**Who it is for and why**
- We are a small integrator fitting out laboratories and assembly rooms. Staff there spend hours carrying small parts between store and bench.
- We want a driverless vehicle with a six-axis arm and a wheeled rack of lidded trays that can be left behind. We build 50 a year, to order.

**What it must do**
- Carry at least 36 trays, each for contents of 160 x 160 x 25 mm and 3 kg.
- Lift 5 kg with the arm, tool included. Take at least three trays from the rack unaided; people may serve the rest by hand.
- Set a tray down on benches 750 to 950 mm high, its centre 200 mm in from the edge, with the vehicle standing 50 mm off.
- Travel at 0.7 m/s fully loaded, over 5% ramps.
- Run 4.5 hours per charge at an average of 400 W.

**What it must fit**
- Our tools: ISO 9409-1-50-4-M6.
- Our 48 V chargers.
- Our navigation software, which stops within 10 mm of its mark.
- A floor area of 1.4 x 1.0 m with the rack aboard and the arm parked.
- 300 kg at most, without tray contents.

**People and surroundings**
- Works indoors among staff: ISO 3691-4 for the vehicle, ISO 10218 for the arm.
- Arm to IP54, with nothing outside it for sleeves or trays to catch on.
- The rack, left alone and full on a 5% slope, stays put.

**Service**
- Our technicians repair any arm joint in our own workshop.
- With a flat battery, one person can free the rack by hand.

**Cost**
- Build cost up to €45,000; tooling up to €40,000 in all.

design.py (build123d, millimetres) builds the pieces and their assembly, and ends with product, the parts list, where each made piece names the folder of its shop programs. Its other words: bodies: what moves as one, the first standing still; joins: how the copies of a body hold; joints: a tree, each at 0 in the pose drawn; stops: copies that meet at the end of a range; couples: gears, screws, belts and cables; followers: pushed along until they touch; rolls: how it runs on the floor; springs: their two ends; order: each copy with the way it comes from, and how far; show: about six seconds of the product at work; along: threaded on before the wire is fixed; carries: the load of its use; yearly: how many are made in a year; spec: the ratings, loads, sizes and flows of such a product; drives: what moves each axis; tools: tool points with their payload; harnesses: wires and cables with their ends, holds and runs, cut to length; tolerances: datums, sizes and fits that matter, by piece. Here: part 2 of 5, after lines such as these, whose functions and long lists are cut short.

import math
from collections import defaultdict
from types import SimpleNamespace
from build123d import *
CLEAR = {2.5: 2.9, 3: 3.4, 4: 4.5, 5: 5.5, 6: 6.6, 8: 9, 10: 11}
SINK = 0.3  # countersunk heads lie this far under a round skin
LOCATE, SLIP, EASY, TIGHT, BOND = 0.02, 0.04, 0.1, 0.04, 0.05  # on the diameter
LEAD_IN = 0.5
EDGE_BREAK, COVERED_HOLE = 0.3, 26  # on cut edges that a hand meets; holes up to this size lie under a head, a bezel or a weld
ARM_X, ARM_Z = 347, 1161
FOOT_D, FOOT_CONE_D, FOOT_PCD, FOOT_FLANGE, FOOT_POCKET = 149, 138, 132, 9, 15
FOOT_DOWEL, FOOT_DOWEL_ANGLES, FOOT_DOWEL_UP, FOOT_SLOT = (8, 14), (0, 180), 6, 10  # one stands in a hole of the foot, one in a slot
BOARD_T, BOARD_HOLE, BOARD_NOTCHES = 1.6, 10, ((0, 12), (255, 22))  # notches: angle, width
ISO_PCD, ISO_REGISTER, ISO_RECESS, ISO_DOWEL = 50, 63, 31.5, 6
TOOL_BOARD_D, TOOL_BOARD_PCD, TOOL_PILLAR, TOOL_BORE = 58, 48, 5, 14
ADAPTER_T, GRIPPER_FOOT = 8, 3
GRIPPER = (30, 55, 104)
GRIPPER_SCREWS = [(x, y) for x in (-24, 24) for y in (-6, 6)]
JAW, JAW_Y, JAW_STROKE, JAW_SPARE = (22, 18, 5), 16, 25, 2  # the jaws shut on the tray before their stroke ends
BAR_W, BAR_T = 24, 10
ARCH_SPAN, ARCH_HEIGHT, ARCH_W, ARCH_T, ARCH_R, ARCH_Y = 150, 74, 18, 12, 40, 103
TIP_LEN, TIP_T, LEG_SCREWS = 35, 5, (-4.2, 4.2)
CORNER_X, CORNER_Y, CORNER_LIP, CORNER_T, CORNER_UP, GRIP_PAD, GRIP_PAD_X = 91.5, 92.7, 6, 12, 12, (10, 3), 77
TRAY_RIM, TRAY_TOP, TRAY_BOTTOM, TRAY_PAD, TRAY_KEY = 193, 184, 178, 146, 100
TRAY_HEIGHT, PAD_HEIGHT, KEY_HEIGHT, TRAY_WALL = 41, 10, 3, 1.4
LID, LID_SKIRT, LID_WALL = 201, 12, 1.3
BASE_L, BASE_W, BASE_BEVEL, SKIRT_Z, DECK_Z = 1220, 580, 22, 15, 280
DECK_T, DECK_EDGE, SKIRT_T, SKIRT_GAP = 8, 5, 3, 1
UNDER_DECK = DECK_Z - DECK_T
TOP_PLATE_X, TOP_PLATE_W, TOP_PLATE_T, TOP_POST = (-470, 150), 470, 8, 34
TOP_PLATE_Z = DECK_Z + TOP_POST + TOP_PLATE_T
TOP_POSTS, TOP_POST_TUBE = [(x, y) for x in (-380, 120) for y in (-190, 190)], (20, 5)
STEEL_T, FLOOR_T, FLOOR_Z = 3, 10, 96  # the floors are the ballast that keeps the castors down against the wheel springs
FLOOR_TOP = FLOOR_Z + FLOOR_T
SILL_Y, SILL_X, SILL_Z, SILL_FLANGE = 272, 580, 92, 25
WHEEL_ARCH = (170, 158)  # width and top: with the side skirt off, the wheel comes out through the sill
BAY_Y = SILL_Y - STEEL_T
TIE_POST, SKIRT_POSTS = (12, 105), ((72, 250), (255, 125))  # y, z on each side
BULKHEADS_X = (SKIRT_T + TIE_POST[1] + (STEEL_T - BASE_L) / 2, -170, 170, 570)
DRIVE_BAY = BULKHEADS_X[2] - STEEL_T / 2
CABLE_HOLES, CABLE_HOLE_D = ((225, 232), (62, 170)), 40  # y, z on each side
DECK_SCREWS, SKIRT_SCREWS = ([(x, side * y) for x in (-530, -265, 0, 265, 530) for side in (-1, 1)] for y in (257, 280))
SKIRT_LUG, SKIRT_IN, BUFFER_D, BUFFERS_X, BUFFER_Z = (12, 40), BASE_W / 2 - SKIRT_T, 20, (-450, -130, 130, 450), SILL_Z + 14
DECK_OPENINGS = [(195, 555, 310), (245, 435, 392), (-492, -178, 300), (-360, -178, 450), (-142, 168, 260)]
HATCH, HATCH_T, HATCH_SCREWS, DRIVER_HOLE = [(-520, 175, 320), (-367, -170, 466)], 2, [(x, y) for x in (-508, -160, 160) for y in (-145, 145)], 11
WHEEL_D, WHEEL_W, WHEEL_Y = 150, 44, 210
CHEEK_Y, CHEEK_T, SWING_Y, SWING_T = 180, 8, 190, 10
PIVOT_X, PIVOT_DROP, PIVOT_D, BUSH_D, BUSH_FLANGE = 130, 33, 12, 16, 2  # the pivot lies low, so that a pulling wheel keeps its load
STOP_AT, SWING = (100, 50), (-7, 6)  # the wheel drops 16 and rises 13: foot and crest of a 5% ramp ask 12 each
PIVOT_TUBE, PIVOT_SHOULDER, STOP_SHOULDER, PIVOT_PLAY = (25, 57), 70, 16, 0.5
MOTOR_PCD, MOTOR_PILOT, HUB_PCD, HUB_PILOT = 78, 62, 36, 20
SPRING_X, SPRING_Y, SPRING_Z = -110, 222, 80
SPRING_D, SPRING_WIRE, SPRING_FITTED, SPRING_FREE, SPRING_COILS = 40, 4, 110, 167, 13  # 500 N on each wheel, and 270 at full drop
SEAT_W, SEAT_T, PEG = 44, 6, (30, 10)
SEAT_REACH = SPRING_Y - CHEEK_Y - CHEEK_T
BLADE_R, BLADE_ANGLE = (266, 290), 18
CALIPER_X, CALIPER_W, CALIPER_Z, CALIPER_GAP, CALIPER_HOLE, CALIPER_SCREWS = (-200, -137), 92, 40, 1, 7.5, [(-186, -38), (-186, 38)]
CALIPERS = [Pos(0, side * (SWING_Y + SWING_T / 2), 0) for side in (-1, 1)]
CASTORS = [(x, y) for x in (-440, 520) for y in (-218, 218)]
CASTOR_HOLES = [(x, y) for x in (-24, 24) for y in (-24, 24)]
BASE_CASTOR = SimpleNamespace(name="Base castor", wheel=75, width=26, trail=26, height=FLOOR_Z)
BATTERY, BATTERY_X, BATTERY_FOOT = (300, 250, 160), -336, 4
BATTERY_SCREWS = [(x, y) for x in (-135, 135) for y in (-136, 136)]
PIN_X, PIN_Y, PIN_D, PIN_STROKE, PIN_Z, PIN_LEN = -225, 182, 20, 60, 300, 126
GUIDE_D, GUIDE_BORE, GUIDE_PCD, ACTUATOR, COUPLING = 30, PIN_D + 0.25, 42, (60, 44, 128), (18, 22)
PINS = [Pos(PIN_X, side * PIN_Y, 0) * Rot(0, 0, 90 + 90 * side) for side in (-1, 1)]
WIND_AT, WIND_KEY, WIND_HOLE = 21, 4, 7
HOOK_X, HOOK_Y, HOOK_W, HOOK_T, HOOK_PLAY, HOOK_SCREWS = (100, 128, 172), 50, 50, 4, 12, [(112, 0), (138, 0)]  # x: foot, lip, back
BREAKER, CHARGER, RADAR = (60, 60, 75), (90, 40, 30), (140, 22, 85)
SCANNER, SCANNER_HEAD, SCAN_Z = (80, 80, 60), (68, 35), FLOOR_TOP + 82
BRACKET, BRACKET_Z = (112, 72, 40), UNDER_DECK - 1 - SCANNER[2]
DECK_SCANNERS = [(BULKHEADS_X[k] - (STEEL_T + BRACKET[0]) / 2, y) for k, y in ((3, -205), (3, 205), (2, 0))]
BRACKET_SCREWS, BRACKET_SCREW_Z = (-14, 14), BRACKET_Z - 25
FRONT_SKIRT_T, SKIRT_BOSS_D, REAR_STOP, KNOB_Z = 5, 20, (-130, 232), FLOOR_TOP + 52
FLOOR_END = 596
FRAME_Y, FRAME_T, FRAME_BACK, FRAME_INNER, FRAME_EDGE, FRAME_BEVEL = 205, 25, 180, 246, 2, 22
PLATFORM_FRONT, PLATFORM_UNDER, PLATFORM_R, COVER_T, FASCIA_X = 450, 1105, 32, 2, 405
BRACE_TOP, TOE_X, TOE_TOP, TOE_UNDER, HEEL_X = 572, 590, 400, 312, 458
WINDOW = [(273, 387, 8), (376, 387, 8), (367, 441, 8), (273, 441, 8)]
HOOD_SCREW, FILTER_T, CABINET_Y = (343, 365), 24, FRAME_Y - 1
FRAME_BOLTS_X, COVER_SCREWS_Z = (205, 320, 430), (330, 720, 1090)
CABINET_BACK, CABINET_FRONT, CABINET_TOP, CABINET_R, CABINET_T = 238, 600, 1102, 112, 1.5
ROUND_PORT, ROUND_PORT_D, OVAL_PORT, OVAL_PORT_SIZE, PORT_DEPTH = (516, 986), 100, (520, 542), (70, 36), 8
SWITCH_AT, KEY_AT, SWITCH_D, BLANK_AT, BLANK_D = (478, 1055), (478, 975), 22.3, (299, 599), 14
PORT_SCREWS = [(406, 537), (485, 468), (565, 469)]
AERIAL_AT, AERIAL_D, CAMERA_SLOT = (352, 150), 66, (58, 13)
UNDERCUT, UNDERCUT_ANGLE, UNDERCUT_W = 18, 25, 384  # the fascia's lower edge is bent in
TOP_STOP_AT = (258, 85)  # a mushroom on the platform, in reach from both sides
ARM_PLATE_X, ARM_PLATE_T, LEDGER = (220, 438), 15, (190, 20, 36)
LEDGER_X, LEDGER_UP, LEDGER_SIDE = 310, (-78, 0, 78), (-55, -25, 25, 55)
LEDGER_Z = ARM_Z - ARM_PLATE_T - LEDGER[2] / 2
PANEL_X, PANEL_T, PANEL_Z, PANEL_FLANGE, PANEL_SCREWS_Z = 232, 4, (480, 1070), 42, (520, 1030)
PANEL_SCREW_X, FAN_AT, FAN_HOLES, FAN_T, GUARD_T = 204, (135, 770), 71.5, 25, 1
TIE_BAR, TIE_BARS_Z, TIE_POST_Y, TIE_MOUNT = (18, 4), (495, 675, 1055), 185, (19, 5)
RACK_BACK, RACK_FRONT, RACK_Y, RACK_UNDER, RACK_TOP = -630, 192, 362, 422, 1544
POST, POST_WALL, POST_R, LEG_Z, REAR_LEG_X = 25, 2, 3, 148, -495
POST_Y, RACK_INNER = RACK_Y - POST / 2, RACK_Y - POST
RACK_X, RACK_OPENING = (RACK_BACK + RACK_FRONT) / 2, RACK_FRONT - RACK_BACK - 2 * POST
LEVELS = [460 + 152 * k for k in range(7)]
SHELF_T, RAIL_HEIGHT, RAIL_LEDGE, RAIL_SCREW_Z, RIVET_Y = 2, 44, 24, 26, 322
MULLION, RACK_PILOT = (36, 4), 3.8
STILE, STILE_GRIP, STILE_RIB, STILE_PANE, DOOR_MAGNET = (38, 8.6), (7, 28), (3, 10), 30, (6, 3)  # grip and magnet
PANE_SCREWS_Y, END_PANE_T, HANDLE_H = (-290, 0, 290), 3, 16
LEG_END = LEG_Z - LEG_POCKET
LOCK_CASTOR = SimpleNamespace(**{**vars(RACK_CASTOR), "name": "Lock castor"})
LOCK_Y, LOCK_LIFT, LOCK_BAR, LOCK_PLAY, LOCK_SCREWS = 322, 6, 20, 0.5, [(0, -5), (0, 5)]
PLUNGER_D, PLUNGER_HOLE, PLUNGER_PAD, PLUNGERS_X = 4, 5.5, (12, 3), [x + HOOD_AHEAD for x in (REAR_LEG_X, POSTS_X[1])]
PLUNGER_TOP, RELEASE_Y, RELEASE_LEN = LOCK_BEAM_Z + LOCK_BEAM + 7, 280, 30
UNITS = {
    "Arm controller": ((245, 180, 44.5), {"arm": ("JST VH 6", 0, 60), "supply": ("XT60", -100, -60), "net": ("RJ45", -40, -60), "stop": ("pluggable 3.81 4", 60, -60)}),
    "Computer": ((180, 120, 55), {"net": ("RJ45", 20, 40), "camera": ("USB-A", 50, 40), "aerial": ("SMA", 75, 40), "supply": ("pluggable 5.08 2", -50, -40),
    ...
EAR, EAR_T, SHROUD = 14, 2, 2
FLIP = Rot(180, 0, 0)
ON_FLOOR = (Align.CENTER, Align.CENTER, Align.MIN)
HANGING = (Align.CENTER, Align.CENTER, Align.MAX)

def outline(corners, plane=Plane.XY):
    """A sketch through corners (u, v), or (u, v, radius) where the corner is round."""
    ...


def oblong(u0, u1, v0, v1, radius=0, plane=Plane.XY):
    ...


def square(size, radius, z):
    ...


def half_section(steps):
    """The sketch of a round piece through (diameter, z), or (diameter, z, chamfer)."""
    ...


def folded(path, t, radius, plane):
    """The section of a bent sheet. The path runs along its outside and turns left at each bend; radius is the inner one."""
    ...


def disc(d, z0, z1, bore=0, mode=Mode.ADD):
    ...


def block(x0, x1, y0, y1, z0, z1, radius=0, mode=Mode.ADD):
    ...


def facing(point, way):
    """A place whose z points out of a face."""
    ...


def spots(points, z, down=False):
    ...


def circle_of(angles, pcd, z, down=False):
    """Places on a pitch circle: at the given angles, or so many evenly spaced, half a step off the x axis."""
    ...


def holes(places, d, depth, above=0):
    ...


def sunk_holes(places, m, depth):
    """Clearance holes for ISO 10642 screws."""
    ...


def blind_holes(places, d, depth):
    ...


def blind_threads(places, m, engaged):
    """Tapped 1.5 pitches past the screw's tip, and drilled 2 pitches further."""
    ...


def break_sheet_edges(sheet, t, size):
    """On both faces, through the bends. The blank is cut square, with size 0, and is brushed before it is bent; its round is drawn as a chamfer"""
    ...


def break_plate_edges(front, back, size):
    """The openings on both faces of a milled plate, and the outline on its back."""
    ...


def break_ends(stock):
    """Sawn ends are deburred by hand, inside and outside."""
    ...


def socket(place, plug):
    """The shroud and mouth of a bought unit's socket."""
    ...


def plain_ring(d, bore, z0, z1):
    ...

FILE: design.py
def make_tool_board():
    with BuildPart() as board:
        disc(TOOL_BOARD_D, 0, BOARD_T, TOOL_BORE)
        holes(circle_of([0, 180], TOOL_BOARD_PCD, BOARD_T), 3.2, BOARD_T)
    return board.part


def make_gripper_adapter():
    with BuildPart() as adapter:
        revolve(half_section([(TOOL_BORE, 4), (ISO_RECESS - SLIP, 4, LEAD_IN), (ISO_RECESS - SLIP, 0), (ISO_REGISTER + 3, 0, LEAD_IN), (ISO_REGISTER + 3, -ADAPTER_T, LEAD_IN),
                              (TOOL_BORE, -ADAPTER_T)]), Axis.Z)
        sunk_holes(circle_of(4, ISO_PCD, SINK - ADAPTER_T, down=True), 6, ADAPTER_T)
        holes(circle_of([90], ISO_PCD, 0), ISO_DOWEL + 0.2, ADAPTER_T)
        holes(spots(GRIPPER_SCREWS, 0), 4, ADAPTER_T)
    return adapter.part


def make_gripper_body():
    w, long, high = GRIPPER
    with BuildPart() as body:
        disc(ISO_REGISTER, -GRIPPER_FOOT, 0)
        block(-w / 2, w / 2, -long / 2, long / 2, -high, 0, 3)
        holes(spots(GRIPPER_SCREWS, 0), CLEAR[4], GRIPPER_FOOT)
        socket(Pos(), "JST PH 4")
        for half, z0, z1 in ((4.05, 0, 3), (7.05, 2.95, 8.05)):  # the jaws' guide
            block(-half, half, -long / 2, long / 2, z0 - high, z1 - high, mode=Mode.SUBTRACT)
        with Locations(facing((0, long / 2, -14), (0, 1, 0))):  # a plug shuts the side outlet, as supply and CAN come through the flange
            Cone(5, 3, 2, align=ON_FLOOR)
    return body.part


def jaw_holes(z):
    return spots([(-6, JAW_Y), (6, JAW_Y)], z, down=True)


def make_gripper_jaw():
    w, long, high = JAW
    with BuildPart() as jaw:
        block(-w / 2, w / 2, JAW_Y - long / 2, JAW_Y + long / 2, -high, -0.1)
        block(0.05, 4, -JAW_STROKE, JAW_STROKE, -0.1, 3)  # its rack passes the other jaw's
        block(0.05, 7, -JAW_STROKE, JAW_STROKE, 3, 8)
        holes(jaw_holes(-high), 4, high - 0.2)
    return jaw.part


def arch_screws(z):
    return spots([(-6, ARCH_Y + ARCH_T / 2), (6, ARCH_Y + ARCH_T / 2)], z)


def make_finger_bar():
    with BuildPart() as bar:
        block(-BAR_W / 2, BAR_W / 2, JAW_Y - JAW[1] / 2, ARCH_Y + ARCH_T, -BAR_T, 0, 3)
        sunk_holes(jaw_holes(-BAR_T), 4, BAR_T)
        sunk_holes(arch_screws(0), 4, BAR_T)
    return bar.part


def tip_screws(x, z):
    return spots([(x + dx, ARCH_Y + ARCH_T / 2) for dx in LEG_SCREWS], z, down=True)


CORNERS = [Pos(0, 0, CORNER_UP - ARCH_HEIGHT) * Rot(0, turn, 0) for turn in (0, 180)]


def corner_screws():
    return [facing(((ARCH_SPAN - ARCH_W) / 2 + dx, ARCH_Y + ARCH_T, 0), (0, 1, 0)) for dx in LEG_SCREWS]


def make_finger_arch():
    outer, inner = ARCH_SPAN / 2, ARCH_SPAN / 2 - ARCH_W
    with BuildPart() as arch:
        extrude(outline([(-outer, -ARCH_HEIGHT), (-inner, -ARCH_HEIGHT), (-inner, -ARCH_W, ARCH_R - ARCH_W), (inner, -ARCH_W, ARCH_R - ARCH_W), (inner, -ARCH_HEIGHT),
                         (outer, -ARCH_HEIGHT), (outer, 0, ARCH_R), (-outer, 0, ARCH_R)], Plane.XZ.offset(-ARCH_Y)), -ARCH_T)
        blind_threads(arch_screws(0), 4, 10)
        sunk_holes([corner * p for corner in CORNERS for p in corner_screws()], 3, ARCH_T)
        for side in (-1, 1):
            blind_threads(tip_screws(side * (outer + inner) / 2, -ARCH_HEIGHT), 3, 5)
    return arch.part


def make_finger_tip():
    with BuildPart() as tip:
        block(-ARCH_W / 2, ARCH_W / 2, ARCH_Y + ARCH_T - TIP_LEN, ARCH_Y + ARCH_T, -TIP_T, 0, 2)
        sunk_holes(tip_screws(0, -TIP_T), 3, TIP_T)
    return tip.part


def make_finger_corner():
    """Its pad presses on the tray's wall, and its lip stands past the tray's end. Turned over, it fits the other leg."""
    inner, end, tip = ARCH_SPAN / 2 - ARCH_W, CORNER_X + CORNER_LIP, ARCH_Y + ARCH_T - TIP_LEN
    with BuildPart() as corner:
        extrude(outline([(inner, ARCH_Y, 1), (inner, CORNER_Y, 1), (CORNER_X, CORNER_Y, 4), (CORNER_X, tip, 2), (end, tip, 2), (end, ARCH_Y, 10)]), CORNER_T / 2, both=True)
        holes(corner_screws(), 3, TIP_LEN)
    return corner.part


def make_rubber_foot(d, high):
    with BuildPart() as pad:
        revolve(half_section([(0, -high), (0.84 * d, -high), (d, 0), (0, 0)]), Axis.Z)
    return pad.part


def tray_body(inset):
    """The tray's outside, or with its wall as inset the room in it. It stands on its pad; the key drops into the carrier."""
    with BuildPart() as body:
        for low, high, z0, z1 in ((TRAY_KEY - 4, TRAY_KEY, -KEY_HEIGHT, 0), (TRAY_PAD, TRAY_PAD + 6, 0, PAD_HEIGHT), (TRAY_BOTTOM, TRAY_TOP, PAD_HEIGHT, TRAY_HEIGHT - inset)):
            less = inset * math.tan(math.atan2(z1 - z0, (high - low) / 2) / 2)
            loft([square(low - 2 * less, 8 - less, z0 + inset), square(high - 2 * less, 8 - less + (high - low) / 2, z1 + inset)], ruled=True)
    return body.part


def make_tray():
    with BuildPart() as tray:
        add(tray_body(0))
        fillet([e for f in tray.faces().filter_by(Axis.Z).sort_by(Axis.Z)[:-1] for e in f.outer_wire().edges()], 2)
        extrude(square(TRAY_RIM, 0, TRAY_HEIGHT), -TRAY_WALL)
        add(tray_body(TRAY_WALL), mode=Mode.SUBTRACT)
    return tray.part


def lid_body(inset, below=0):
    draft = math.tan(math.radians(3.5))
    level = lambda up: square(LID - 2 * (inset + up * draft), 7 - inset - up * draft, LID_WALL - LID_SKIRT + up)
    with BuildPart() as body:
        loft([level(-below), level(LID_SKIRT - inset)], ruled=True)
    return body.part


def make_tray_lid():
    with BuildPart() as lid:
        add(lid_body(0))
        fillet(lid.edges().group_by(Axis.Z)[-1], 1.8)
        add(lid_body(LID_WALL), mode=Mode.SUBTRACT)
    return lid.part


# ======== Bought units ========
# The fan's rotor, the scanner's mirror, the float of the rod couplings, the calipers' pads, the brakes' levers and the knobs of the switches are one piece with their cases

def on_panel(y, z):
    return facing((PANEL_X, y, z), (1, 0, 0))


def on_floor(x, y):
    return Pos(x, y, FLOOR_TOP) * Rot(0, 0, 90)


UNIT_AT = {"Arm controller": on_panel(0, 950), "Computer": on_panel(-70, 770), "Safety controller": on_panel(80, 590), "Converter": on_panel(-115, 590),
           "Wheel driver": on_floor(330, 0), "Contactor": on_floor(480, 90), "Fuse block": on_floor(480, -70), "Safety module": Pos(340, -185, FLOOR_TOP),
           "Sounder": on_floor(220, -115), "Radar": on_floor(FLOOR_END - RADAR[1] / 2, 0),
           "Scanner": on_floor(-560, 0), "Main breaker": on_floor(-555, 200), "Charging contacts": on_floor(-582, -150), "Charge diode": Pos(-360, -215, FLOOR_TOP),
           **{f"Pin actuator {n}": pin * Pos(0, 0, FLOOR_TOP) for n, pin in enumerate(PINS, 1)}}
UNIT_SIZE = {**{name: unit[0] for name, unit in UNITS.items()}, "Scanner": SCANNER, "Radar": RADAR, "Main breaker": BREAKER, "Charging contacts": CHARGER,
             "Pin actuator 1": ACTUATOR, "Pin actuator 2": ACTUATOR}
PANEL_UNITS = ("Arm controller", "Computer", "Safety controller", "Converter")
FRONT_UNITS = ("Wheel driver", "Contactor", "Fuse block", "Safety module", "Sounder", "Radar")
REAR_UNITS = ("Scanner", "Main breaker", "Charging contacts", "Charge diode", "Pin actuator 1", "Pin actuator 2")
CAMERA_AT, CAMERA = Pos(PLATFORM_FRONT - 31, 0, ARM_Z - ARM_PLATE_T) * Rot(0, 0, 90) * FLIP, (56, 36, 41)
# Sockets of the units that aren't plain boxes: plug and place
PORTS = {"Battery": {"main": ("SB50", facing((28, BATTERY[1] / 2, 110), (0, 1, 0))), "charge": ("XT60", facing((28, -BATTERY[1] / 2, 110), (0, -1, 0))),
                     "bus": ("pluggable 3.81 3", facing((-8, BATTERY[1] / 2, 85), (0, 1, 0)))},
         "Main breaker": {"in": ("SB50", Pos(15, 0, BREAKER[2]) * Rot(0, 0, 90)), "out": ("SB50", Pos(-15, 0, BREAKER[2]) * Rot(0, 0, 90))},
         "Radar": {"io": ("Micro-Fit 2x3", facing((CABLE_HOLES[1][0], RADAR[1] / 2, CABLE_HOLES[1][1] - FLOOR_TOP), (0, 1, 0)))},
         "Scanner": {"io": ("Micro-Fit 2x3", facing((-SCANNER[0] / 2, -10, 28), (-1, 0, 0)))},
         "Charging contacts": {"out": ("XT60", facing((-20, -CHARGER[1] / 2, 18), (0, -1, 0)))},
         "Pin actuator": {"io": ("Micro-Fit 2x2", facing((0, -ACTUATOR[1] / 2, 60), (0, -1, 0)))},
         "Wheel drive": {"io": ("Mini-Fit 2x5", facing((30, 0, CABLE_HOLES[1][0] - SWING_Y), (1, 0, 0)))},
         "Caliper": {side: ("Micro-Fit 2x1", facing((CALIPER_X[1] - 12, side * CALIPER_W / 2, FLOOR_Z - 16), (0, side, 0))) for side in (-1, 1)},
         "Camera": {"io": ("USB-A", facing((-15, -CAMERA[1] / 2, 20), (0, -1, 0)))},
         "Aerial": {"io": ("SMA", facing((0, 0, -24), (0, 0, -1)))},
         "Key switch": {"io": ("JST XH 3", facing((0, 0, -40), (0, 0, -1)))},
         "Flush stop button": {"io": ("Micro-Fit 2x2", facing((0, 0, -40), (0, 0, -1)))},
         "Stop button": {"io": ("Micro-Fit 2x2", facing((0, 0, -40), (0, 0, -1)))}}
PORTS |= {name: {port: (plug, Pos(x, y, size[2])) for port, (plug, x, y) in ports.items()} for name, (size, ports) in UNITS.items()}


def ear_screws(size, place=Pos()):
    across = (-size[1] / 3, size[1] / 3) if size[1] > 110 else (0,)
    return [place * Pos(side * (size[0] + EAR + 1) / 2, y, EAR_T) for side in (-1, 1) for y in across]


def unit_screws(names):
    return [p for name in names for p in ear_screws(UNIT_SIZE[name], UNIT_AT[name])]


def eared_box(size):
    long, w, high = size
    block(-long / 2, long / 2, -w / 2, w / 2, 0, high, 3)
    block(-long / 2 - EAR, long / 2 + EAR, -w / 2 + 4, w / 2 - 4, 0, EAR_T)
    holes(ear_screws(size), CLEAR[4], EAR_T)


def sockets_of(name):
    for plug, place in PORTS[name].values():
        socket(place, plug)


def make_unit(name):
    with BuildPart() as unit:
        eared_box(UNIT_SIZE[name])
        sockets_of(name)
    return unit.part


def make_battery():
    long, w, high = BATTERY
    with BuildPart() as battery:
        block(-long / 2, long / 2, -w / 2, w / 2, 0, high, 6)
        block(4 - long / 2, long / 2 - 4, -w / 2 - 20, w / 2 + 20, 0, BATTERY_FOOT)
        holes(spots(BATTERY_SCREWS, BATTERY_FOOT), CLEAR[6], BATTERY_FOOT)
        for x in (-90, 90):  # two sunk handles
            block(x - 45, x + 45, -60, 60, high - 45, high, 10, Mode.SUBTRACT)
            block(x - 10, x + 10, -60, 60, high - 12, high)
        sockets_of("Battery")
    return battery.part


def make_scanner():
    (d, high), neck = SCANNER_HEAD, SCANNER[2]
    with BuildPart() as scanner:
        eared_box(SCANNER)
        revolve(half_section([(0, neck), (d - 14, neck), (d, neck + high - 6), (d, neck + high, 2), (0, neck + high)]), Axis.Z)
        sockets_of("Scanner")
    return scanner.part


def make_main_breaker():
    with BuildPart() as breaker:
        eared_box(BREAKER)
        with Locations(facing((0, BREAKER[1] / 2, KNOB_Z - FLOOR_TOP), (0, 1, 0))):
            Cylinder(20, 5, align=ON_FLOOR)
            Box(9, 38, 19, align=ON_FLOOR)
        sockets_of("Main breaker")
    return breaker.part


def make_charging_contacts():
    with BuildPart() as contacts:
        eared_box(CHARGER)
        for x in (-40, 6):
            block(x, x + 34, 0, CHARGER[1] / 2 + 3, 5, CHARGER[2] - 3)
        sockets_of("Charging contacts")
    return contacts.part


def make_pin_actuator():
    with BuildPart() as actuator:
        eared_box(ACTUATOR)
        holes([Pos(0, 0, ACTUATOR[2])], 14.1, 2 * PIN_STROKE)
        with BuildSketch(Pos(WIND_AT, 0, ACTUATOR[2])):
            RegularPolygon(WIND_KEY / 2, 6, major_radius=False)
        extrude(amount=-6, mode=Mode.SUBTRACT)
        sockets_of("Pin actuator")
    return actuator.part


def make_actuator_rod():
    with BuildPart() as rod:
        disc(14, FLOOR_TOP + ACTUATOR[2] - PIN_STROKE - PIN_Z, 0)
        disc(8, 0, 12)
    return rod.part


def make_rod_coupling():
    d, high = COUPLING
    with BuildPart() as coupling:
        revolve(half_section([(0, 14), (8, 14), (8, 0), (d, 0, 1), (d, high, 1), (8, high), (8, high + 12), (0, high + 12)]), Axis.Z)
    return coupling.part


def make_wheel_drive():
    with BuildPart() as drive:
        revolve(half_section([(0, -55), (80, -55, 2), (80, -12), (90, -12), (90, 0), (MOTOR_PILOT - 0.2, 0), (MOTOR_PILOT - 0.2, 12, LEAD_IN), (30.1, 12), (30.1, -20), (0, -20)]), Axis.Z)
        block(-30, 30, -30, 30, -170, -55, 6)
        block(-80, -30, -8, 8, -156, -152, 3)  # the brake's hand release
        holes(circle_of(4, MOTOR_PCD, 0), 6, 11.5)
        sockets_of("Wheel drive")
    return drive.part


def make_wheel_drive_output():
    face = WHEEL_Y - SWING_Y
    with BuildPart() as output:
        revolve(half_section([(0, -19.9), (30, -19.9), (30, 12.1), (48, 12.1), (48, face), (HUB_PILOT - SLIP, face), (HUB_PILOT - SLIP, face + 4, LEAD_IN), (0, face + 4)]), Axis.Z)
        holes(circle_of(4, HUB_PCD, face), 6, 7.9)
    return output.part


def make_drive_wheel():
    with BuildPart() as wheel:
        revolve(half_section([(HUB_PILOT, 0), (WHEEL_D, 0, 4), (WHEEL_D, WHEEL_W, 4), (112, WHEEL_W), (104, 10), (HUB_PILOT, 10)]), Axis.Z)
        holes(circle_of(4, HUB_PCD, 10), CLEAR[6], 10)
    return wheel.part


def make_caliper():
    half = SWING_T / 2 + CALIPER_GAP
    with BuildPart() as caliper:
        block(*CALIPER_X, -CALIPER_W / 2, CALIPER_W / 2, CALIPER_Z, FLOOR_Z, 4)
        block(PIVOT_X - BLADE_R[1] - 3, 0, -half, half, CALIPER_Z, FLOOR_Z, mode=Mode.SUBTRACT)
        holes(spots(CALIPER_SCREWS, FLOOR_Z), 6, 14)
        sockets_of("Caliper")
    return caliper.part


def make_castor_head(c):
    with BuildPart() as head:
        disc(44, c.height - 10, c.height)
        holes([Pos(0, 0, c.height - 10) * FLIP], 20.1, 8)
        if c is BASE_CASTOR:
            block(-32, 32, -32, 32, c.height - 4, c.height, 6)
            holes(spots(CASTOR_HOLES, c.height), CLEAR[6], 4)
        else:
            disc(10, c.height, c.height + 15)
        if c is LOCK_CASTOR:
            disc(PLUNGER_D + 0.2, 0, PLUNGER_TOP, mode=Mode.SUBTRACT)
    return head.part


def make_castor_fork(c):
    top, axle, half = c.height - 10.1, c.wheel / 2, c.width / 2 + 0.2
    with BuildPart() as fork:
        extrude(outline([(14, top), (-22, top), (-c.trail - 10, axle - 9, 7), (-c.trail + 6, axle - 9, 7)], Plane.XZ), half + 3, both=True)
        block(-60, 60, -half, half, 0, top - 6, mode=Mode.SUBTRACT)
        disc(44, top - 6, top)
        disc(20, top, top + 8)
        with Locations(facing((-c.trail, 0, axle), (0, 1, 0))):
            Cylinder(4, 2 * half + 9)
        if c is LOCK_CASTOR:
            disc(PLUNGER_D + 0.2, 0, PLUNGER_TOP, mode=Mode.SUBTRACT)
    return fork.part


def make_castor_plunger():
    """Drawn lifted. Its spring and the teeth that lock the swivel lie in the castor's head."""
    c, (d, high) = LOCK_CASTOR, PLUNGER_PAD
    low = c.wheel / 2 + math.sqrt((c.wheel / 2) ** 2 - (c.trail - d / 2) ** 2) + LOCK_LIFT
    with BuildPart() as plunger:
        revolve(half_section([(0, low), (d, low), (d, low + high), (PLUNGER_D, low + high), (PLUNGER_D, PLUNGER_TOP, LEAD_IN), (0, PLUNGER_TOP)]), Axis.Z)
    return plunger.part


def make_castor_wheel(c):
    with BuildPart() as wheel:
        revolve(half_section([(8.1, -c.width / 2), (c.wheel, -c.width / 2, 3), (c.wheel, c.width / 2, 3), (8.1, c.width / 2)]), Axis.Z)
    return wheel.part


def make_shoulder_screw(shoulder):
    """ISO 7379, 12 mm with M10."""
    top = shoulder + 9
    with BuildPart() as screw:
        revolve(half_section([(0, -16), (10, -16, 1), (10, 0), (PIVOT_D - SLIP, 0), (PIVOT_D - SLIP, shoulder), (18, shoulder), (18, top, 1), (0, top)]), Axis.Z)
        with BuildSketch(Plane.XY.offset(top)):
            RegularPolygon(3, 6, major_radius=False)
        extrude(amount=-5, mode=Mode.SUBTRACT)
    return screw.part


def make_pivot_bush():
    with BuildPart() as bush:
        revolve(half_section([(PIVOT_D, 0.05), (22, 0.05), (22, BUSH_FLANGE), (BUSH_D + TIGHT, BUSH_FLANGE), (BUSH_D + TIGHT, 12, LEAD_IN), (PIVOT_D, 12)]), Axis.Z)
    return bush.part


def make_grommet():
    d, half = CABLE_HOLE_D, STEEL_T / 2
    with BuildPart() as grommet:
        revolve(half_section([(d - 6, -4, 1), (d + 8, -4, 1), (d + 8, -half), (d, -half), (d, half), (d + 8, half), (d + 8, 4, 1), (d - 6, 4, 1)]), Axis.Z)
    return grommet.part


def fan_screws(z):
    return spots([(x * FAN_HOLES / 2, y * FAN_HOLES / 2) for x in (-1, 1) for y in (-1, 1)], z)


def make_tie_mount():
    size, high = TIE_MOUNT
    with BuildPart() as mount:
        extrude(square(size, 1, 0), 1.5)
        extrude(square(10, 1, 0), high)
        for x, y in ((5, 2.2), (2.2, 5)):
            block(-x, x, -y, y, 1.5, high - 1.5, mode=Mode.SUBTRACT)
    return mount.part


def make_fan():
    with BuildPart() as fan:
        block(-40, 40, -40, 40, 0, FAN_T, 4)
        disc(76, 0, FAN_T, 34, Mode.SUBTRACT)
        with Locations(*[Rot(0, 0, k * 360 / 7) * Pos(27, 0, FAN_T / 2) * Rot(50, 0, 0) for k in range(7)]):
            Box(23, 18, 1.2)
        holes(fan_screws(FAN_T), CLEAR[4], FAN_T)
    return fan.part


def make_fan_guard():
    with BuildPart() as guard:
        block(-40, 40, -40, 40, 0, GUARD_T, 4)
        for d in (40, 52, 64, 76):
            disc(d, 0, GUARD_T, d - 9, Mode.SUBTRACT)
        for x, y in ((39, 1), (1, 39)):
            block(-x, x, -y, y, 0, GUARD_T)
        holes(fan_screws(GUARD_T), CLEAR[4], GUARD_T)
    return guard.part


def make_camera():
    with BuildPart() as camera:
        eared_box(CAMERA)
        block(-CAMERA[0] / 2, CAMERA[0] / 2, 0, 19.5, CAMERA[2] - 12, CAMERA[2], 3)
        sockets_of("Camera")
    return camera.part


def make_aerial():
    with BuildPart() as aerial:
        revolve(half_section([(0, -24), (16, -24, 1), (16, 0), (AERIAL_D, 0), (AERIAL_D, 5, 2), (0, 5)]), Axis.Z)
        sockets_of("Aerial")
    return aerial.part


def make_stop_button():
    with BuildPart() as button:
        revolve(half_section([(0, -40), (22, -40, 1), (22, 0), (30, 0), (30, 8), (20, 8), (20, 16), (40, 16), (40, 27, 4), (0, 27)]), Axis.Z)
        sockets_of("Stop button")
    return button.part


def make_flush_stop_button():
    with BuildPart() as button:
        revolve(half_section([(0, -40), (22, -40, 1), (22, 0), (26, 0), (26, 2, 1), (20, 2), (20, 4, 1), (0, 4)]), Axis.Z)
        sockets_of("Flush stop button")
    return button.part


def make_key_switch():
    with BuildPart() as switch:
        revolve(half_section([(0, -40), (22, -40, 1), (22, 0), (26, 0), (26, 2, 1), (16, 2), (16, -2), (0, -2)]), Axis.Z)
        block(-1, 1, -5, 5, -10, 0, mode=Mode.SUBTRACT)
        sockets_of("Key switch")
    return switch.part


def make_blanking_plug():
    with BuildPart() as plug:
        revolve(half_section([(0, -6), (BLANK_D - 2, -6), (BLANK_D + 1.4, -CABINET_T), (BLANK_D, -CABINET_T), (BLANK_D, 0), (BLANK_D + 3, 0), (BLANK_D + 3, 1.5, 1), (0, 1.5)]), Axis.Z)
    return plug.part


def make_door_magnet():
    d, high = DOOR_MAGNET
    with BuildPart() as magnet:
        revolve(half_section([(0, 0), (d, 0, 0.15), (d, high, 0.15), (0, high)]), Axis.Z)
    return magnet.part


def make_post_cap():
    with BuildPart() as cap:
        extrude(square(POST, POST_R, 0), 2)
        extrude(square(POST - 2 * POST_WALL, 1, 0), -10)  # its ribs, as they lie bent in the tube
    return cap.part


# ======== Chassis and body ========

def make_sill(edge=EDGE_BREAK):
    with BuildPart() as sill:
        extrude(folded([(SILL_FLANGE, 0), (0, 0), (0, SILL_Z - UNDER_DECK)], STEEL_T, STEEL_T, Plane.YZ), SILL_X, both=True)
        holes(spots([(x, y + SILL_Y) for x, y in DECK_SCREWS if y < 0], 0), CLEAR[5] + 0.5, STEEL_T)
        extrude(oblong(-WHEEL_ARCH[0] / 2, WHEEL_ARCH[0] / 2, -UNDER_DECK, WHEEL_ARCH[1] - UNDER_DECK, 55, Plane.XZ), -STEEL_T, mode=Mode.SUBTRACT)
        break_sheet_edges(sill, STEEL_T, edge)
    return sill.part

def make_bulkhead():
    high, clear = UNDER_DECK - FLOOR_TOP, SILL_Y - SILL_FLANGE - 1
    side = [(BAY_Y, 0), (BAY_Y, high - 8), (clear, high - 8, 2), (clear, high)]
    with BuildPart() as bulkhead:
        extrude(outline(side + [(-c[0], *c[1:]) for c in side[::-1]], Plane.YZ), STEEL_T / 2, both=True)
        holes([facing((STEEL_T, s * y, z - FLOOR_TOP), (1, 0, 0)) for y, z in CABLE_HOLES for s in (-1, 1)], CABLE_HOLE_D, 2 * STEEL_T)
        holes(skirt_posts(-STEEL_T, FLOOR_TOP), CLEAR[4] + 0.5, 2 * STEEL_T)
        holes([p for _, y in DECK_SCANNERS for p in bracket_screws(-STEEL_T, y, FLOOR_TOP)], CLEAR[5] + 0.5, 2 * STEEL_T)
    return bulkhead.part


def bracket_screws(x, y, foot=0):
    return [facing((x, y + aside, BRACKET_SCREW_Z - foot), (-1, 0, 0)) for aside in BRACKET_SCREWS]


def skirt_posts(x, foot=0):
    return [facing((x, side * y, z - foot), (-1, 0, 0)) for y, z in SKIRT_POSTS for side in (-1, 1)]


def floor_plate(side, units):
    block(*sorted((side * (DRIVE_BAY - 6), side * FLOOR_END)), -BAY_Y, BAY_Y, 0, FLOOR_T, 12)
    holes([Pos(x, y, 0) * p for x, y in CASTORS if x * side > 0 for p in spots(CASTOR_HOLES, FLOOR_T)], 6, FLOOR_T)
    holes([Pos(0, 0, -FLOOR_Z) * p for p in unit_screws(units)], 4, EAR_T + FLOOR_T)


def make_front_floor(edge=EDGE_BREAK):
    with BuildPart() as floor:
        floor_plate(1, FRONT_UNITS)
        break_sheet_edges(floor, FLOOR_T, edge)
        if edge:  # the threads end in the open underneath, and are countersunk there
            chamfer([e for wire in floor.faces().sort_by(Axis.Z)[0].inner_wires() for e in wire.edges()], edge)
    return floor.part


def make_rear_floor(edge=EDGE_BREAK):
    with BuildPart() as floor:
        floor_plate(-1, REAR_UNITS)
        holes([Pos(BATTERY_X, 0, 0) * p for p in spots(BATTERY_SCREWS, FLOOR_T)], 6, FLOOR_T)
        holes([caliper * p for caliper in CALIPERS for p in spots(CALIPER_SCREWS, FLOOR_T)], CALIPER_HOLE, FLOOR_T)
        break_sheet_edges(floor, FLOOR_T, edge)
    return floor.part


def make_scanner_bracket():
    long, w, high = BRACKET
    with BuildPart() as bracket:
        extrude(folded([(long / 2, -high), (long / 2, 0), (-long / 2, 0)], STEEL_T, STEEL_T, Plane.XZ), w / 2, both=True)
        holes(ear_screws(SCANNER), 4, EAR_T + STEEL_T)
        holes(bracket_screws(long / 2 - STEEL_T, 0, BRACKET_Z), CLEAR[5], STEEL_T)
    return bracket.part


def make_drive_cheek(edge=EDGE_BREAK):
    """In its own plane, about the wheel's axle."""
    step, top, low, gap = FLOOR_TOP - WHEEL_D / 2, 128, -PIVOT_DROP - 20, 62
    with BuildPart() as cheek:
        extrude(outline([(gap, gap, 40), (gap, low, 4), (DRIVE_BAY - 8, low, 4), (DRIVE_BAY - 8, step), (DRIVE_BAY, step), (DRIVE_BAY, top),
                         (-DRIVE_BAY, top), (-DRIVE_BAY, gap)], Plane.XZ), CHEEK_T / 2, both=True)
        for x, z, d in ((PIVOT_X, -PIVOT_DROP, PIVOT_D), (*STOP_AT, 10)):
            holes([facing((x, CHEEK_T, z), (0, 1, 0))], d, 2 * CHEEK_T)
        break_sheet_edges(cheek, CHEEK_T, edge)
    return cheek.part


def make_pivot_lug():
    """Carries the pivot's outer end, beyond the wheel's middle."""
    step, back, low = FLOOR_TOP - WHEEL_D / 2, PIVOT_X - 20, -PIVOT_DROP - 20
    with BuildPart() as lug:
        extrude(outline([(back, low, 12), (DRIVE_BAY - 8, low, 4), (DRIVE_BAY - 8, step), (DRIVE_BAY, step), (DRIVE_BAY, 100), (DRIVE_BAY - 12, 100), (back, step, 20)], Plane.XZ), SWING_T / 2, both=True)
        holes([facing((PIVOT_X, SWING_T, -PIVOT_DROP), (0, 1, 0))], 10, 2 * SWING_T)
    return lug.part


def make_pivot_tube():
    return plain_ring(PIVOT_TUBE[0], BUSH_D, 0, PIVOT_TUBE[1])


def make_swing_arm(edge=EDGE_BREAK):
    (x, z), low, tail, play = STOP_AT, -PIVOT_DROP - 20, SPRING_Z - SEAT_T - WHEEL_D / 2, 0.25
    reach, toward = math.hypot(x - PIVOT_X, z + PIVOT_DROP), math.degrees(math.atan2(z + PIVOT_DROP, x - PIVOT_X))
    ends = [toward + end - math.copysign(math.degrees(play / reach), end) for end in SWING]
    with BuildPart() as arm:
        extrude(outline([(PIVOT_X + 22, low, 14), (PIVOT_X + 22, 0, 20), (x + 26, z + 22, 14), (x - 20, z + 22, 14), (50, 48, 20), (-44, 48, 20), (-70, tail, 10),
                         (SPRING_X - 36, tail), (SPRING_X - 36, -PIVOT_DROP), (-70, -PIVOT_DROP, 20), (-44, -48, 20), (PIVOT_X - 40, low, 20)], Plane.XZ), SWING_T / 2, both=True)
        blade = oblong(PIVOT_X - BLADE_R[1], PIVOT_X - BLADE_R[0], -SWING_T / 2, SWING_T / 2, plane=Plane.XY.offset(-PIVOT_DROP))  # its faces stay bare
        revolve(blade, Axis((PIVOT_X, 0, -PIVOT_DROP), (0, 1, 0)), BLADE_ANGLE)
        axle = facing((0, SWING_T, 0), (0, 1, 0))
        holes([axle], MOTOR_PILOT, 2 * SWING_T)
        holes([axle * p for p in circle_of(4, MOTOR_PCD, 0)], CLEAR[6], 2 * SWING_T)
        holes([Pos(PIVOT_X, 0, -PIVOT_DROP) * axle], PIVOT_TUBE[0] + 0.3, 2 * SWING_T)
        with BuildSketch(Plane.XZ):  # the slot's ends are the stops
            SlotArc(Edge.make_circle(reach, Plane((PIVOT_X, -PIVOT_DROP, 0)), *ends), PIVOT_D - SLIP + 2 * play)
        extrude(amount=SWING_T, both=True, mode=Mode.SUBTRACT)
        break_sheet_edges(arm, SWING_T, edge)
    return arm.part


def make_spring_seat():
    with BuildPart() as seat:
        block(-SEAT_W / 2, SEAT_W / 2, -SEAT_REACH, SEAT_W / 2, -SEAT_T / 2, SEAT_T / 2)
    return seat.part


def make_spring_peg():
    return plain_ring(PEG[0], 0, 0, PEG[1])


def make_wheel_spring():
    return plain_ring(SPRING_D, SPRING_D - 2 * SPRING_WIRE, 0, SPRING_FITTED)


def body_side():
    x, y = BASE_L / 2, BASE_W / 2
    return [(-x, BASE_BEVEL - y), (BASE_BEVEL - x, -y), (x - BASE_BEVEL, -y), (x, BASE_BEVEL - y)]


def frame_bolts(z):
    return spots([(x, side * (FRAME_Y + FRAME_T / 2)) for side in (-1, 1) for x in FRAME_BOLTS_X], z, down=True)


def make_deck(edge=EDGE_BREAK):
    with BuildPart() as deck:
        extrude(outline([(s * x, s * y, 2 * SKIRT_T) for s in (1, -1) for x, y in body_side()]), -DECK_T)
        chamfer(deck.edges().group_by(Axis.Z)[-1], DECK_EDGE)
        for x0, x1, w in DECK_OPENINGS:
            block(x0, x1, -w / 2, w / 2, -DECK_T, 0, 10, Mode.SUBTRACT)
        holes([Pos(p.position.X, p.position.Y, 0) for p in unit_screws(["Radar"])], DRIVER_HOLE, DECK_T)
        holes(spots(DECK_SCANNERS, 0), SCANNER_HEAD[0] + 4, DECK_T)
        sunk_holes(spots(DECK_SCREWS, 0), 5, DECK_T)
        sunk_holes(spots(SKIRT_SCREWS, 0), 4, DECK_T)
        holes(spots(HATCH_SCREWS, 0), 4, DECK_T)
        holes(spots(TOP_POSTS, 0), 6, DECK_T)
        holes(frame_bolts(-DECK_T), CLEAR[8], DECK_T)
        back, *_, front = deck.faces().sort_by(Axis.Z)
        break_plate_edges(front, back, edge)
    return deck.part


def make_side_skirt(edge=EDGE_BREAK):
    with BuildPart() as skirt:
        extrude(folded(body_side(), SKIRT_T, SKIRT_T + 1, Plane.XY), UNDER_DECK - SKIRT_Z)
        break_sheet_edges(skirt, SKIRT_T, edge)
    return skirt.part


def make_skirt_lug():
    """A side skirt hangs from the deck by five, and leans on the sill's buffers."""
    size, long = SKIRT_LUG
    with BuildPart() as lug:
        Box(long, size, size)
        holes([Pos(0, SKIRT_SCREWS[1][1] - SKIRT_IN + size / 2, size / 2)], 4, size)
    return lug.part


def end_skirt(t):
    half = BASE_W / 2 - BASE_BEVEL - SKIRT_T * math.sqrt(0.5) - SKIRT_GAP
    extrude(oblong(-half, half, 0, UNDER_DECK - SKIRT_Z - SKIRT_GAP, plane=Plane.YZ), t)


def make_front_skirt():
    """Plastic, for the radar to look through."""
    with BuildPart() as skirt:
        end_skirt(FRONT_SKIRT_T)
    return skirt.part


def make_skirt_boss():
    with BuildPart() as boss:
        disc(SKIRT_BOSS_D, 0, (BASE_L - STEEL_T) / 2 - FRONT_SKIRT_T - BULKHEADS_X[3])
        blind_threads([FLIP], 4, 7)
    return boss.part


def make_rear_skirt(edge=EDGE_BREAK):
    """With openings for the scanner, the charging contacts, the stop button and the main breaker's knob. It is screwed on, so that these can be changed."""
    scan, floor, contacts = SCAN_Z - SKIRT_Z, FLOOR_TOP - SKIRT_Z, UNIT_AT["Charging contacts"].position.Y
    with BuildPart() as skirt:
        end_skirt(SKIRT_T)
        holes(skirt_posts(0, SKIRT_Z), CLEAR[4] + 0.5, SKIRT_T)
        extrude(oblong(-160, 160, scan - 14, scan + 14, 8, Plane.YZ), SKIRT_T, mode=Mode.SUBTRACT)
        extrude(oblong(contacts - 50, contacts + 50, floor - 2, floor + 34, 4, Plane.YZ), SKIRT_T, mode=Mode.SUBTRACT)
        holes([facing((SKIRT_T, UNIT_AT["Main breaker"].position.Y, KNOB_Z - SKIRT_Z), (1, 0, 0))], 64, SKIRT_T)
        holes([facing((SKIRT_T, REAR_STOP[0], REAR_STOP[1] - SKIRT_Z), (1, 0, 0))], SWITCH_D, SKIRT_T)
        break_sheet_edges(skirt, SKIRT_T, edge)
    return skirt.part


def winding_holes(z):
    return [pin * Pos(WIND_AT, 0, z) for pin in PINS]


def make_battery_hatch():
    """Covers battery, pin actuators and drives. It is reached by taking off the top plate."""
    with BuildPart() as hatch:
        for x0, x1, w in HATCH:
            block(x0, x1, -w / 2, w / 2, 0, HATCH_T, 10)
        holes(spots(HATCH_SCREWS, HATCH_T), CLEAR[4] + 0.5, HATCH_T)
        holes([pin * Pos(0, 0, HATCH_T) for pin in PINS], PIN_D + 6, HATCH_T)
        holes(winding_holes(HATCH_T), WIND_HOLE, HATCH_T)
        holes(spots(DECK_SCANNERS[2:], HATCH_T), SCANNER_HEAD[0] + 4, HATCH_T)
    return hatch.part


def make_top_plate():
    with BuildPart() as plate:
        block(*TOP_PLATE_X, -TOP_PLATE_W / 2, TOP_PLATE_W / 2, -TOP_PLATE_T, 0, 8)
        sunk_holes(spots(TOP_POSTS, 0), 6, TOP_PLATE_T)
        holes(PINS, GUIDE_D + 0.4, TOP_PLATE_T)
        holes([pin * p for pin in PINS for p in circle_of(3, GUIDE_PCD, 0)], 4, TOP_PLATE_T)
        holes(winding_holes(0), WIND_HOLE, TOP_PLATE_T)
        holes([Pos(0, HOOK_Y, 0) * p for p in spots(HOOK_SCREWS, 0)], 6, TOP_PLATE_T)
    return plate.part


def make_rack_hook():
    (foot, lip, back), high = HOOK_X, RACK_UNDER + POST + HOOK_PLAY + HOOK_T - TOP_PLATE_Z
    with BuildPart() as hook:
        extrude(folded([(foot, 0), (back, 0), (back, high), (lip, high)], HOOK_T, HOOK_T, Plane.XZ), HOOK_W / 2, both=True)
        holes(spots(HOOK_SCREWS, HOOK_T), CLEAR[6], HOOK_T)
    return hook.part


def make_top_post():
    d, wall = TOP_POST_TUBE
    return plain_ring(d, d - 2 * wall, 0, TOP_POST)


def make_pin_guide():
    with BuildPart() as guide:
        revolve(half_section([(GUIDE_BORE, -14, LEAD_IN), (GUIDE_D, -14, LEAD_IN), (GUIDE_D, 0), (54, 0), (54, 8, LEAD_IN), (GUIDE_D, 8), (GUIDE_D, 40, 1), (GUIDE_BORE, 40, LEAD_IN)]), Axis.Z)
        holes(circle_of(3, GUIDE_PCD, 8), CLEAR[4], 8)
        holes([Pos(WIND_AT, 0, 8)], WIND_HOLE, 8)
    return guide.part


def make_docking_pin():
    with BuildPart() as pin:
        revolve(half_section([(0, 0), (PIN_D, 0, LEAD_IN), (PIN_D, PIN_LEN - 11), (6, PIN_LEN), (0, PIN_LEN)]), Axis.Z)
        blind_threads([FLIP], 8, 12)
    return pin.part


# ======== Pedestal ========

def side_face(x, z, y=0, way=-1):
    return facing((x, y, z), (0, way, 0))


def cover_screws(y, x=FRAME_BACK):
    return [facing((x, y, z), (-1, 0, 0)) for z in COVER_SCREWS_Z]


def frame_bay():
    """The opening between brace and upright, whose edge is bevelled. It runs out past the toe, and ends under the top arm."""
    slope, top, end = (TOE_TOP - BRACE_TOP) / (TOE_X - FRAME_INNER), PLATFORM_UNDER - FRAME_BEVEL - FRAME_EDGE, TOE_X + FRAME_BEVEL
    return outline([(FRAME_INNER, top, 1.5), (FRAME_INNER, BRACE_TOP, 50), (end, TOE_TOP + slope * FRAME_BEVEL), (end, top)], Plane.XZ.offset(FRAME_T))


def frame_bevel():
    with BuildPart() as cut:
        extrude(offset(frame_bay(), FRAME_BEVEL + 1, kind=Kind.INTERSECTION, mode=Mode.PRIVATE), FRAME_BEVEL + 1, both=True)
        chamfer(cut.edges().group_by(Axis.Y)[-1], FRAME_BEVEL + 2)
    return cut.part


def make_near_side_frame(edge=EDGE_BREAK):
    """Upright, top arm and foot brace in one plate. Its inner face lies at y = 0."""
    with BuildPart() as frame:
        extrude(outline([(FRAME_BACK, DECK_Z, 3), (HEEL_X, DECK_Z, 3), (HEEL_X, TOE_UNDER, 7), (TOE_X, TOE_UNDER, 8), (TOE_X, TOE_TOP, 20), (FRAME_INNER, BRACE_TOP, 50),
                         (FRAME_INNER, PLATFORM_UNDER, 12), (FASCIA_X, PLATFORM_UNDER, 3), (FASCIA_X, ARM_Z, 3), (FRAME_BACK, ARM_Z, PLATFORM_R)], Plane.XZ), FRAME_T)
        chamfer(frame.edges().group_by(Axis.Y)[0], FRAME_EDGE)
        add(frame_bevel(), mode=Mode.SUBTRACT)
        extrude(outline(WINDOW, Plane.XZ), FRAME_T, mode=Mode.SUBTRACT)
        front, *_, back = frame.faces().sort_by(Axis.Y)
        break_plate_edges(front, back, edge)
        holes([side_face(*HOOD_SCREW, -FRAME_T)], CLEAR[5] + 1, FRAME_T)
        holes([side_face(*HOOD_SCREW, -FRAME_T)], 14, 14)
        blind_threads(spots([(x, -FRAME_T / 2) for x in FRAME_BOLTS_X], DECK_Z, down=True), 8, 17)
        blind_threads([side_face(LEDGER_X + x, LEDGER_Z, way=1) for x in LEDGER_SIDE], 8, 15)
        blind_threads([side_face(PANEL_SCREW_X, z, way=1) for z in PANEL_SCREWS_Z], 6, 13)
        blind_threads(cover_screws(-FRAME_T / 2), 4, 8)
    return frame.part


def make_far_side_frame(edge=EDGE_BREAK):
    with BuildPart() as frame:
        add(make_near_side_frame(edge))
        mirror(about=Plane.XZ, mode=Mode.REPLACE)
    return frame.part


def make_air_filter():
    with BuildPart() as mat:
        extrude(offset(outline(WINDOW, Plane.XZ), 1, mode=Mode.PRIVATE), FILTER_T)
    return mat.part


def make_ledger():
    long, w, high = LEDGER
    with BuildPart() as ledger:
        Box(long, w, high)
        holes([side_face(x, 0, -w / 2) for x in LEDGER_SIDE], CLEAR[8], w)
        blind_threads(spots([(x, 0) for x in LEDGER_UP], high / 2), 8, 15)
    return ledger.part


def arm_plate_screws(z):
    return spots([(LEDGER_X + x, side * (FRAME_Y - LEDGER[1] / 2)) for side in (-1, 1) for x in LEDGER_UP], z)


def make_arm_plate():
    with BuildPart() as plate:
        block(*ARM_PLATE_X, 0.2 - FRAME_Y, FRAME_Y - 0.2, -ARM_PLATE_T, 0, 4)
        holes([Pos(ARM_X, 0, 0)], 50, ARM_PLATE_T)
        holes([Pos(ARM_X, 0, 0) * p for p in circle_of(4, FOOT_PCD, 0)], 8, ARM_PLATE_T)
        dowels, sunk = [Pos(ARM_X, 0, 0) * p for p in circle_of(FOOT_DOWEL_ANGLES, FOOT_PCD, 0)], FOOT_DOWEL[1] - FOOT_DOWEL_UP
        holes(dowels, FOOT_DOWEL[0], sunk)
        blind_holes(dowels, FOOT_DOWEL[0] - 0.2, sunk + 0.5)
        holes(arm_plate_screws(0), CLEAR[8], ARM_PLATE_T)
        holes(arm_plate_screws(0), 14, 8.5)
        holes(spots([AERIAL_AT], 0), 16.5, ARM_PLATE_T)
        holes(spots([TOP_STOP_AT], 0), 38, ARM_PLATE_T)
        holes([Pos(0, 0, -ARM_Z) * p for p in ear_screws(CAMERA, CAMERA_AT)], 4, 2 * ARM_PLATE_T)
    return plate.part


def make_platform_cover(edge=EDGE_BREAK):
    """The platform's top and the pedestal's back, with the fan's outlet slots."""
    half, back, top = FRAME_Y + FRAME_T, FRAME_BACK - COVER_T, ARM_Z + COVER_T
    with BuildPart() as cover:
        extrude(folded([(PLATFORM_FRONT, top), (back, top), (back, DECK_Z + 1)], COVER_T, PLATFORM_R, Plane.XZ), half, both=True)
        extrude(outline([(0, -half), (PLATFORM_FRONT, -half, PLATFORM_R), (PLATFORM_FRONT, half, PLATFORM_R), (0, half)]), top, mode=Mode.INTERSECT)
        holes([Pos(ARM_X, 0, top)], FOOT_D + 5, COVER_T)
        holes(spots([AERIAL_AT], top), AERIAL_D + 6, COVER_T)
        holes(spots([TOP_STOP_AT], top), SWITCH_D, COVER_T)
        holes([p for side in (-1, 1) for p in cover_screws(side * (half - FRAME_T / 2), back)], CLEAR[4] + 0.5, COVER_T)
        with BuildSketch(Plane.YZ.offset(back)):
            with Locations(FAN_AT), GridLocations(0, 12, 1, 7):
                SlotOverall(80, 5)
        extrude(amount=COVER_T, mode=Mode.SUBTRACT)
        break_sheet_edges(cover, COVER_T, edge)
    return cover.part


def make_fascia(edge=EDGE_BREAK):
    half, (w, high) = FRAME_Y + FRAME_T, CAMERA_SLOT
    inset, relief = UNDERCUT * math.tan(math.radians(UNDERCUT_ANGLE)), UNDERCUT + 2 * COVER_T
    lip = Plane((PLATFORM_FRONT - inset, 0, 0), x_dir=(0, 1, 0), z_dir=(UNDERCUT, 0, -inset))
    with BuildPart() as fascia:
        extrude(folded([(FASCIA_X, -half), (PLATFORM_FRONT, -half), (PLATFORM_FRONT, half), (FASCIA_X, half)], COVER_T, PLATFORM_R - COVER_T, Plane.XY), ARM_Z - PLATFORM_UNDER)
        block(FASCIA_X, PLATFORM_FRONT, -UNDERCUT_W / 2 - COVER_T, UNDERCUT_W / 2 + COVER_T, 0, relief, mode=Mode.SUBTRACT)
        extrude(folded([(PLATFORM_FRONT - inset, 0), (PLATFORM_FRONT, UNDERCUT), (PLATFORM_FRONT, relief)], COVER_T, COVER_T, Plane.XZ), UNDERCUT_W / 2, both=True)
        extrude(oblong(-w / 2, w / 2, -high, high, 7, lip), -COVER_T, mode=Mode.SUBTRACT)
        break_sheet_edges(fascia, COVER_T, edge)
    return fascia.part


def make_cabinet_hood(edge=EDGE_BREAK):
    with BuildPart() as hood:
        extrude(folded([(CABINET_FRONT, DECK_Z), (CABINET_FRONT, CABINET_TOP), (CABINET_BACK, CABINET_TOP)], CABINET_T, CABINET_R - CABINET_T, Plane.XZ), CABINET_Y - CABINET_T, both=True)
        block(0, 410, -180, 180, CABINET_TOP - CABINET_T, CABINET_TOP, 15, Mode.SUBTRACT)  # the cables' way up
        break_sheet_edges(hood, CABINET_T, edge)
    return hood.part


def cabinet_side():
    (x1, z0, _), (_, z1, _) = WINDOW[1:3]
    extrude(outline([(CABINET_BACK, TOE_UNDER), (TOE_X, TOE_UNDER, 2), (TOE_X, DECK_Z), (CABINET_FRONT, DECK_Z), (CABINET_FRONT, CABINET_TOP, CABINET_R),
                     (CABINET_BACK, CABINET_TOP)], Plane.XZ), -CABINET_T)
    extrude(oblong(WINDOW[0][0] + 5, x1 - 14, z0 + 5, z1 - 5, 5, Plane.XZ), -CABINET_T, mode=Mode.SUBTRACT)
    holes([side_face(*HOOD_SCREW)], 6.4, CABINET_T)
    holes([side_face(*SWITCH_AT)], SWITCH_D, CABINET_T)


def make_near_side_panel(edge=EDGE_BREAK):
    with BuildPart() as panel:
        cabinet_side()
        holes([side_face(*ROUND_PORT)], ROUND_PORT_D, CABINET_T)
        holes([side_face(*BLANK_AT)], BLANK_D, CABINET_T)
        holes([side_face(*p) for p in PORT_SCREWS], CLEAR[4], CABINET_T)
        extrude(oval_port(0), -CABINET_T, mode=Mode.SUBTRACT)
        break_sheet_edges(panel, CABINET_T, edge)
    return panel.part


def make_far_side_panel(edge=EDGE_BREAK):
    with BuildPart() as panel:
        cabinet_side()
        holes([side_face(*KEY_AT)], SWITCH_D, CABINET_T)
        break_sheet_edges(panel, CABINET_T, edge)
    return panel.part


def oval_port(rim):
    with BuildSketch(Plane.XZ) as oval:
        with Locations(OVAL_PORT):
            SlotOverall(OVAL_PORT_SIZE[0] + 2 * rim, OVAL_PORT_SIZE[1] + 2 * rim, rotation=90)
    return oval.sketch


def make_round_port_cup():
    d = ROUND_PORT_D
    with BuildPart() as cup:
        revolve(half_section([(0, -PORT_DEPTH), (d, -PORT_DEPTH, 1), (d, 0), (d + 18, 0), (d + 18, -2), (d + 4, -2), (d + 4, -PORT_DEPTH - 2, 1), (0, -PORT_DEPTH - 2)]), Axis.Z)
    return cup.part


def make_oval_port_cup():
    with BuildPart() as cup:
        extrude(outline([(380, 542, 8), (480, 455, 8), (584, 456, 8), (545, 598, 20)], Plane.XZ), -2)
        extrude(oval_port(2), -PORT_DEPTH - 2)
        extrude(oval_port(0), -PORT_DEPTH, mode=Mode.SUBTRACT)
        with Locations(*[side_face(*p) for p in PORT_SCREWS]):
            Cylinder(5, PORT_DEPTH + 2, align=HANGING)
        holes([side_face(*p) for p in PORT_SCREWS], 2.7, PORT_DEPTH + 2)
    return cup.part


def make_scanner_cowl():
    """Lines the toe notch, and shuts the cabinet behind the scanner's head. Its sill lies out on the deck."""
    half, back, high, wall = (TOE_X - HEEL_X) / 2 + 10, SCANNER_HEAD[0] / 2 + 6, TOE_UNDER - DECK_Z - 1, 2
    with BuildPart() as cowl:
        block(-half, half, 0.5, back, 0, high)
        block(wall - half, half - wall, 0, back - wall, wall, high - wall, mode=Mode.SUBTRACT)
        sill = DECK_SCANNERS[0][0] - HEEL_X - 1
        extrude(outline([(-sill, 1), (-sill, -back, 18), (sill, -back, 18), (sill, 1)]), wall)
        holes([Pos(0, 0, wall)], SCANNER_HEAD[0] + 4, wall)
    return cowl.part


def make_equipment_plate():
    back = PANEL_X - PANEL_FLANGE
    with BuildPart() as plate:
        extrude(folded([(back, -FRAME_Y), (PANEL_X, -FRAME_Y), (PANEL_X, FRAME_Y), (back, FRAME_Y)], PANEL_T, PANEL_T + 1, Plane.XY.offset(PANEL_Z[0])), PANEL_Z[1] - PANEL_Z[0])
        holes([side_face(PANEL_SCREW_X, z, -FRAME_Y) for z in PANEL_SCREWS_Z], CLEAR[6] + 0.6, 2 * FRAME_Y)
        holes(unit_screws(PANEL_UNITS) + [on_panel(*FAN_AT) * p for p in fan_screws(0)], 4, 8)
        holes([on_panel(*FAN_AT)], 76, PANEL_T)
        holes(tie_posts(0), CLEAR[4], PANEL_T)
    return plate.part


def tie_posts(out):
    return [on_panel(side * TIE_POST_Y, z) * Pos(0, 0, out) for z in TIE_BARS_Z for side in (-1, 1)]


def make_tie_post():
    d, length = TIE_POST
    with BuildPart() as post:
        disc(d, 0, length)
        blind_threads([FLIP, Pos(0, 0, length)], 4, 7)
    return post.part


def make_tie_bar():
    w, t = TIE_BAR
    with BuildPart() as bar:
        block(-TIE_POST_Y - 10, TIE_POST_Y + 10, -w / 2, w / 2, -t / 2, t / 2, 3)
        with BuildSketch():
            with GridLocations(10, 0, 34, 1):
                RectangleRounded(4, 7, 1)
        extrude(amount=t, both=True, mode=Mode.SUBTRACT)
        holes(spots([(-TIE_POST_Y, 0), (TIE_POST_Y, 0)], t / 2), CLEAR[4], t)
    return bar.part


# ======== Rack ========

def rack_tube(length):
    extrude(square(POST, POST_R, 0), length)
    extrude(square(POST - 2 * POST_WALL, POST_R - POST_WALL, 0), length, mode=Mode.SUBTRACT)


def rack_post(foot):
    rack_tube(RACK_TOP - foot)
    holes([facing((0, POST / 2, z + RAIL_SCREW_Z - foot), (0, 1, 0)) for z in LEVELS], RACK_PILOT, POST_WALL)


def front_screws(x, y, foot=0):
    """One in the post's front face at each level."""
    return [facing((x + POST / 2, y, z + RAIL_HEIGHT - foot), (1, 0, 0)) for z in LEVELS]


def make_front_post():
    with BuildPart() as post:
        rack_post(LEG_END)
        holes(front_screws(0, 0, LEG_END), RACK_PILOT, POST)  # through both walls, so that it serves on either side
    return post.part


def make_rear_post():
    with BuildPart() as post:
        rack_post(RACK_UNDER)
        break_ends(post)
    return post.part


def make_rear_leg():
    with BuildPart() as leg:
        rack_tube(RACK_UNDER - LEG_END)
    return leg.part


def rack_rail(length, pilots=()):
    with BuildPart() as rail:
        rack_tube(length)
        holes([facing((0, POST / 2, 60), (0, 1, 0))], 3.5, POST_WALL)  # vent for welding
        for z in pilots:
            holes([facing((-POST / 2, 0, length / 2 + z), (-1, 0, 0))], RACK_PILOT, POST_WALL)
    return rail.part


def make_side_rail():
    return rack_rail(RACK_OPENING)


def make_cross_rail():
    return rack_rail(2 * RACK_INNER, PANE_SCREWS_Y)
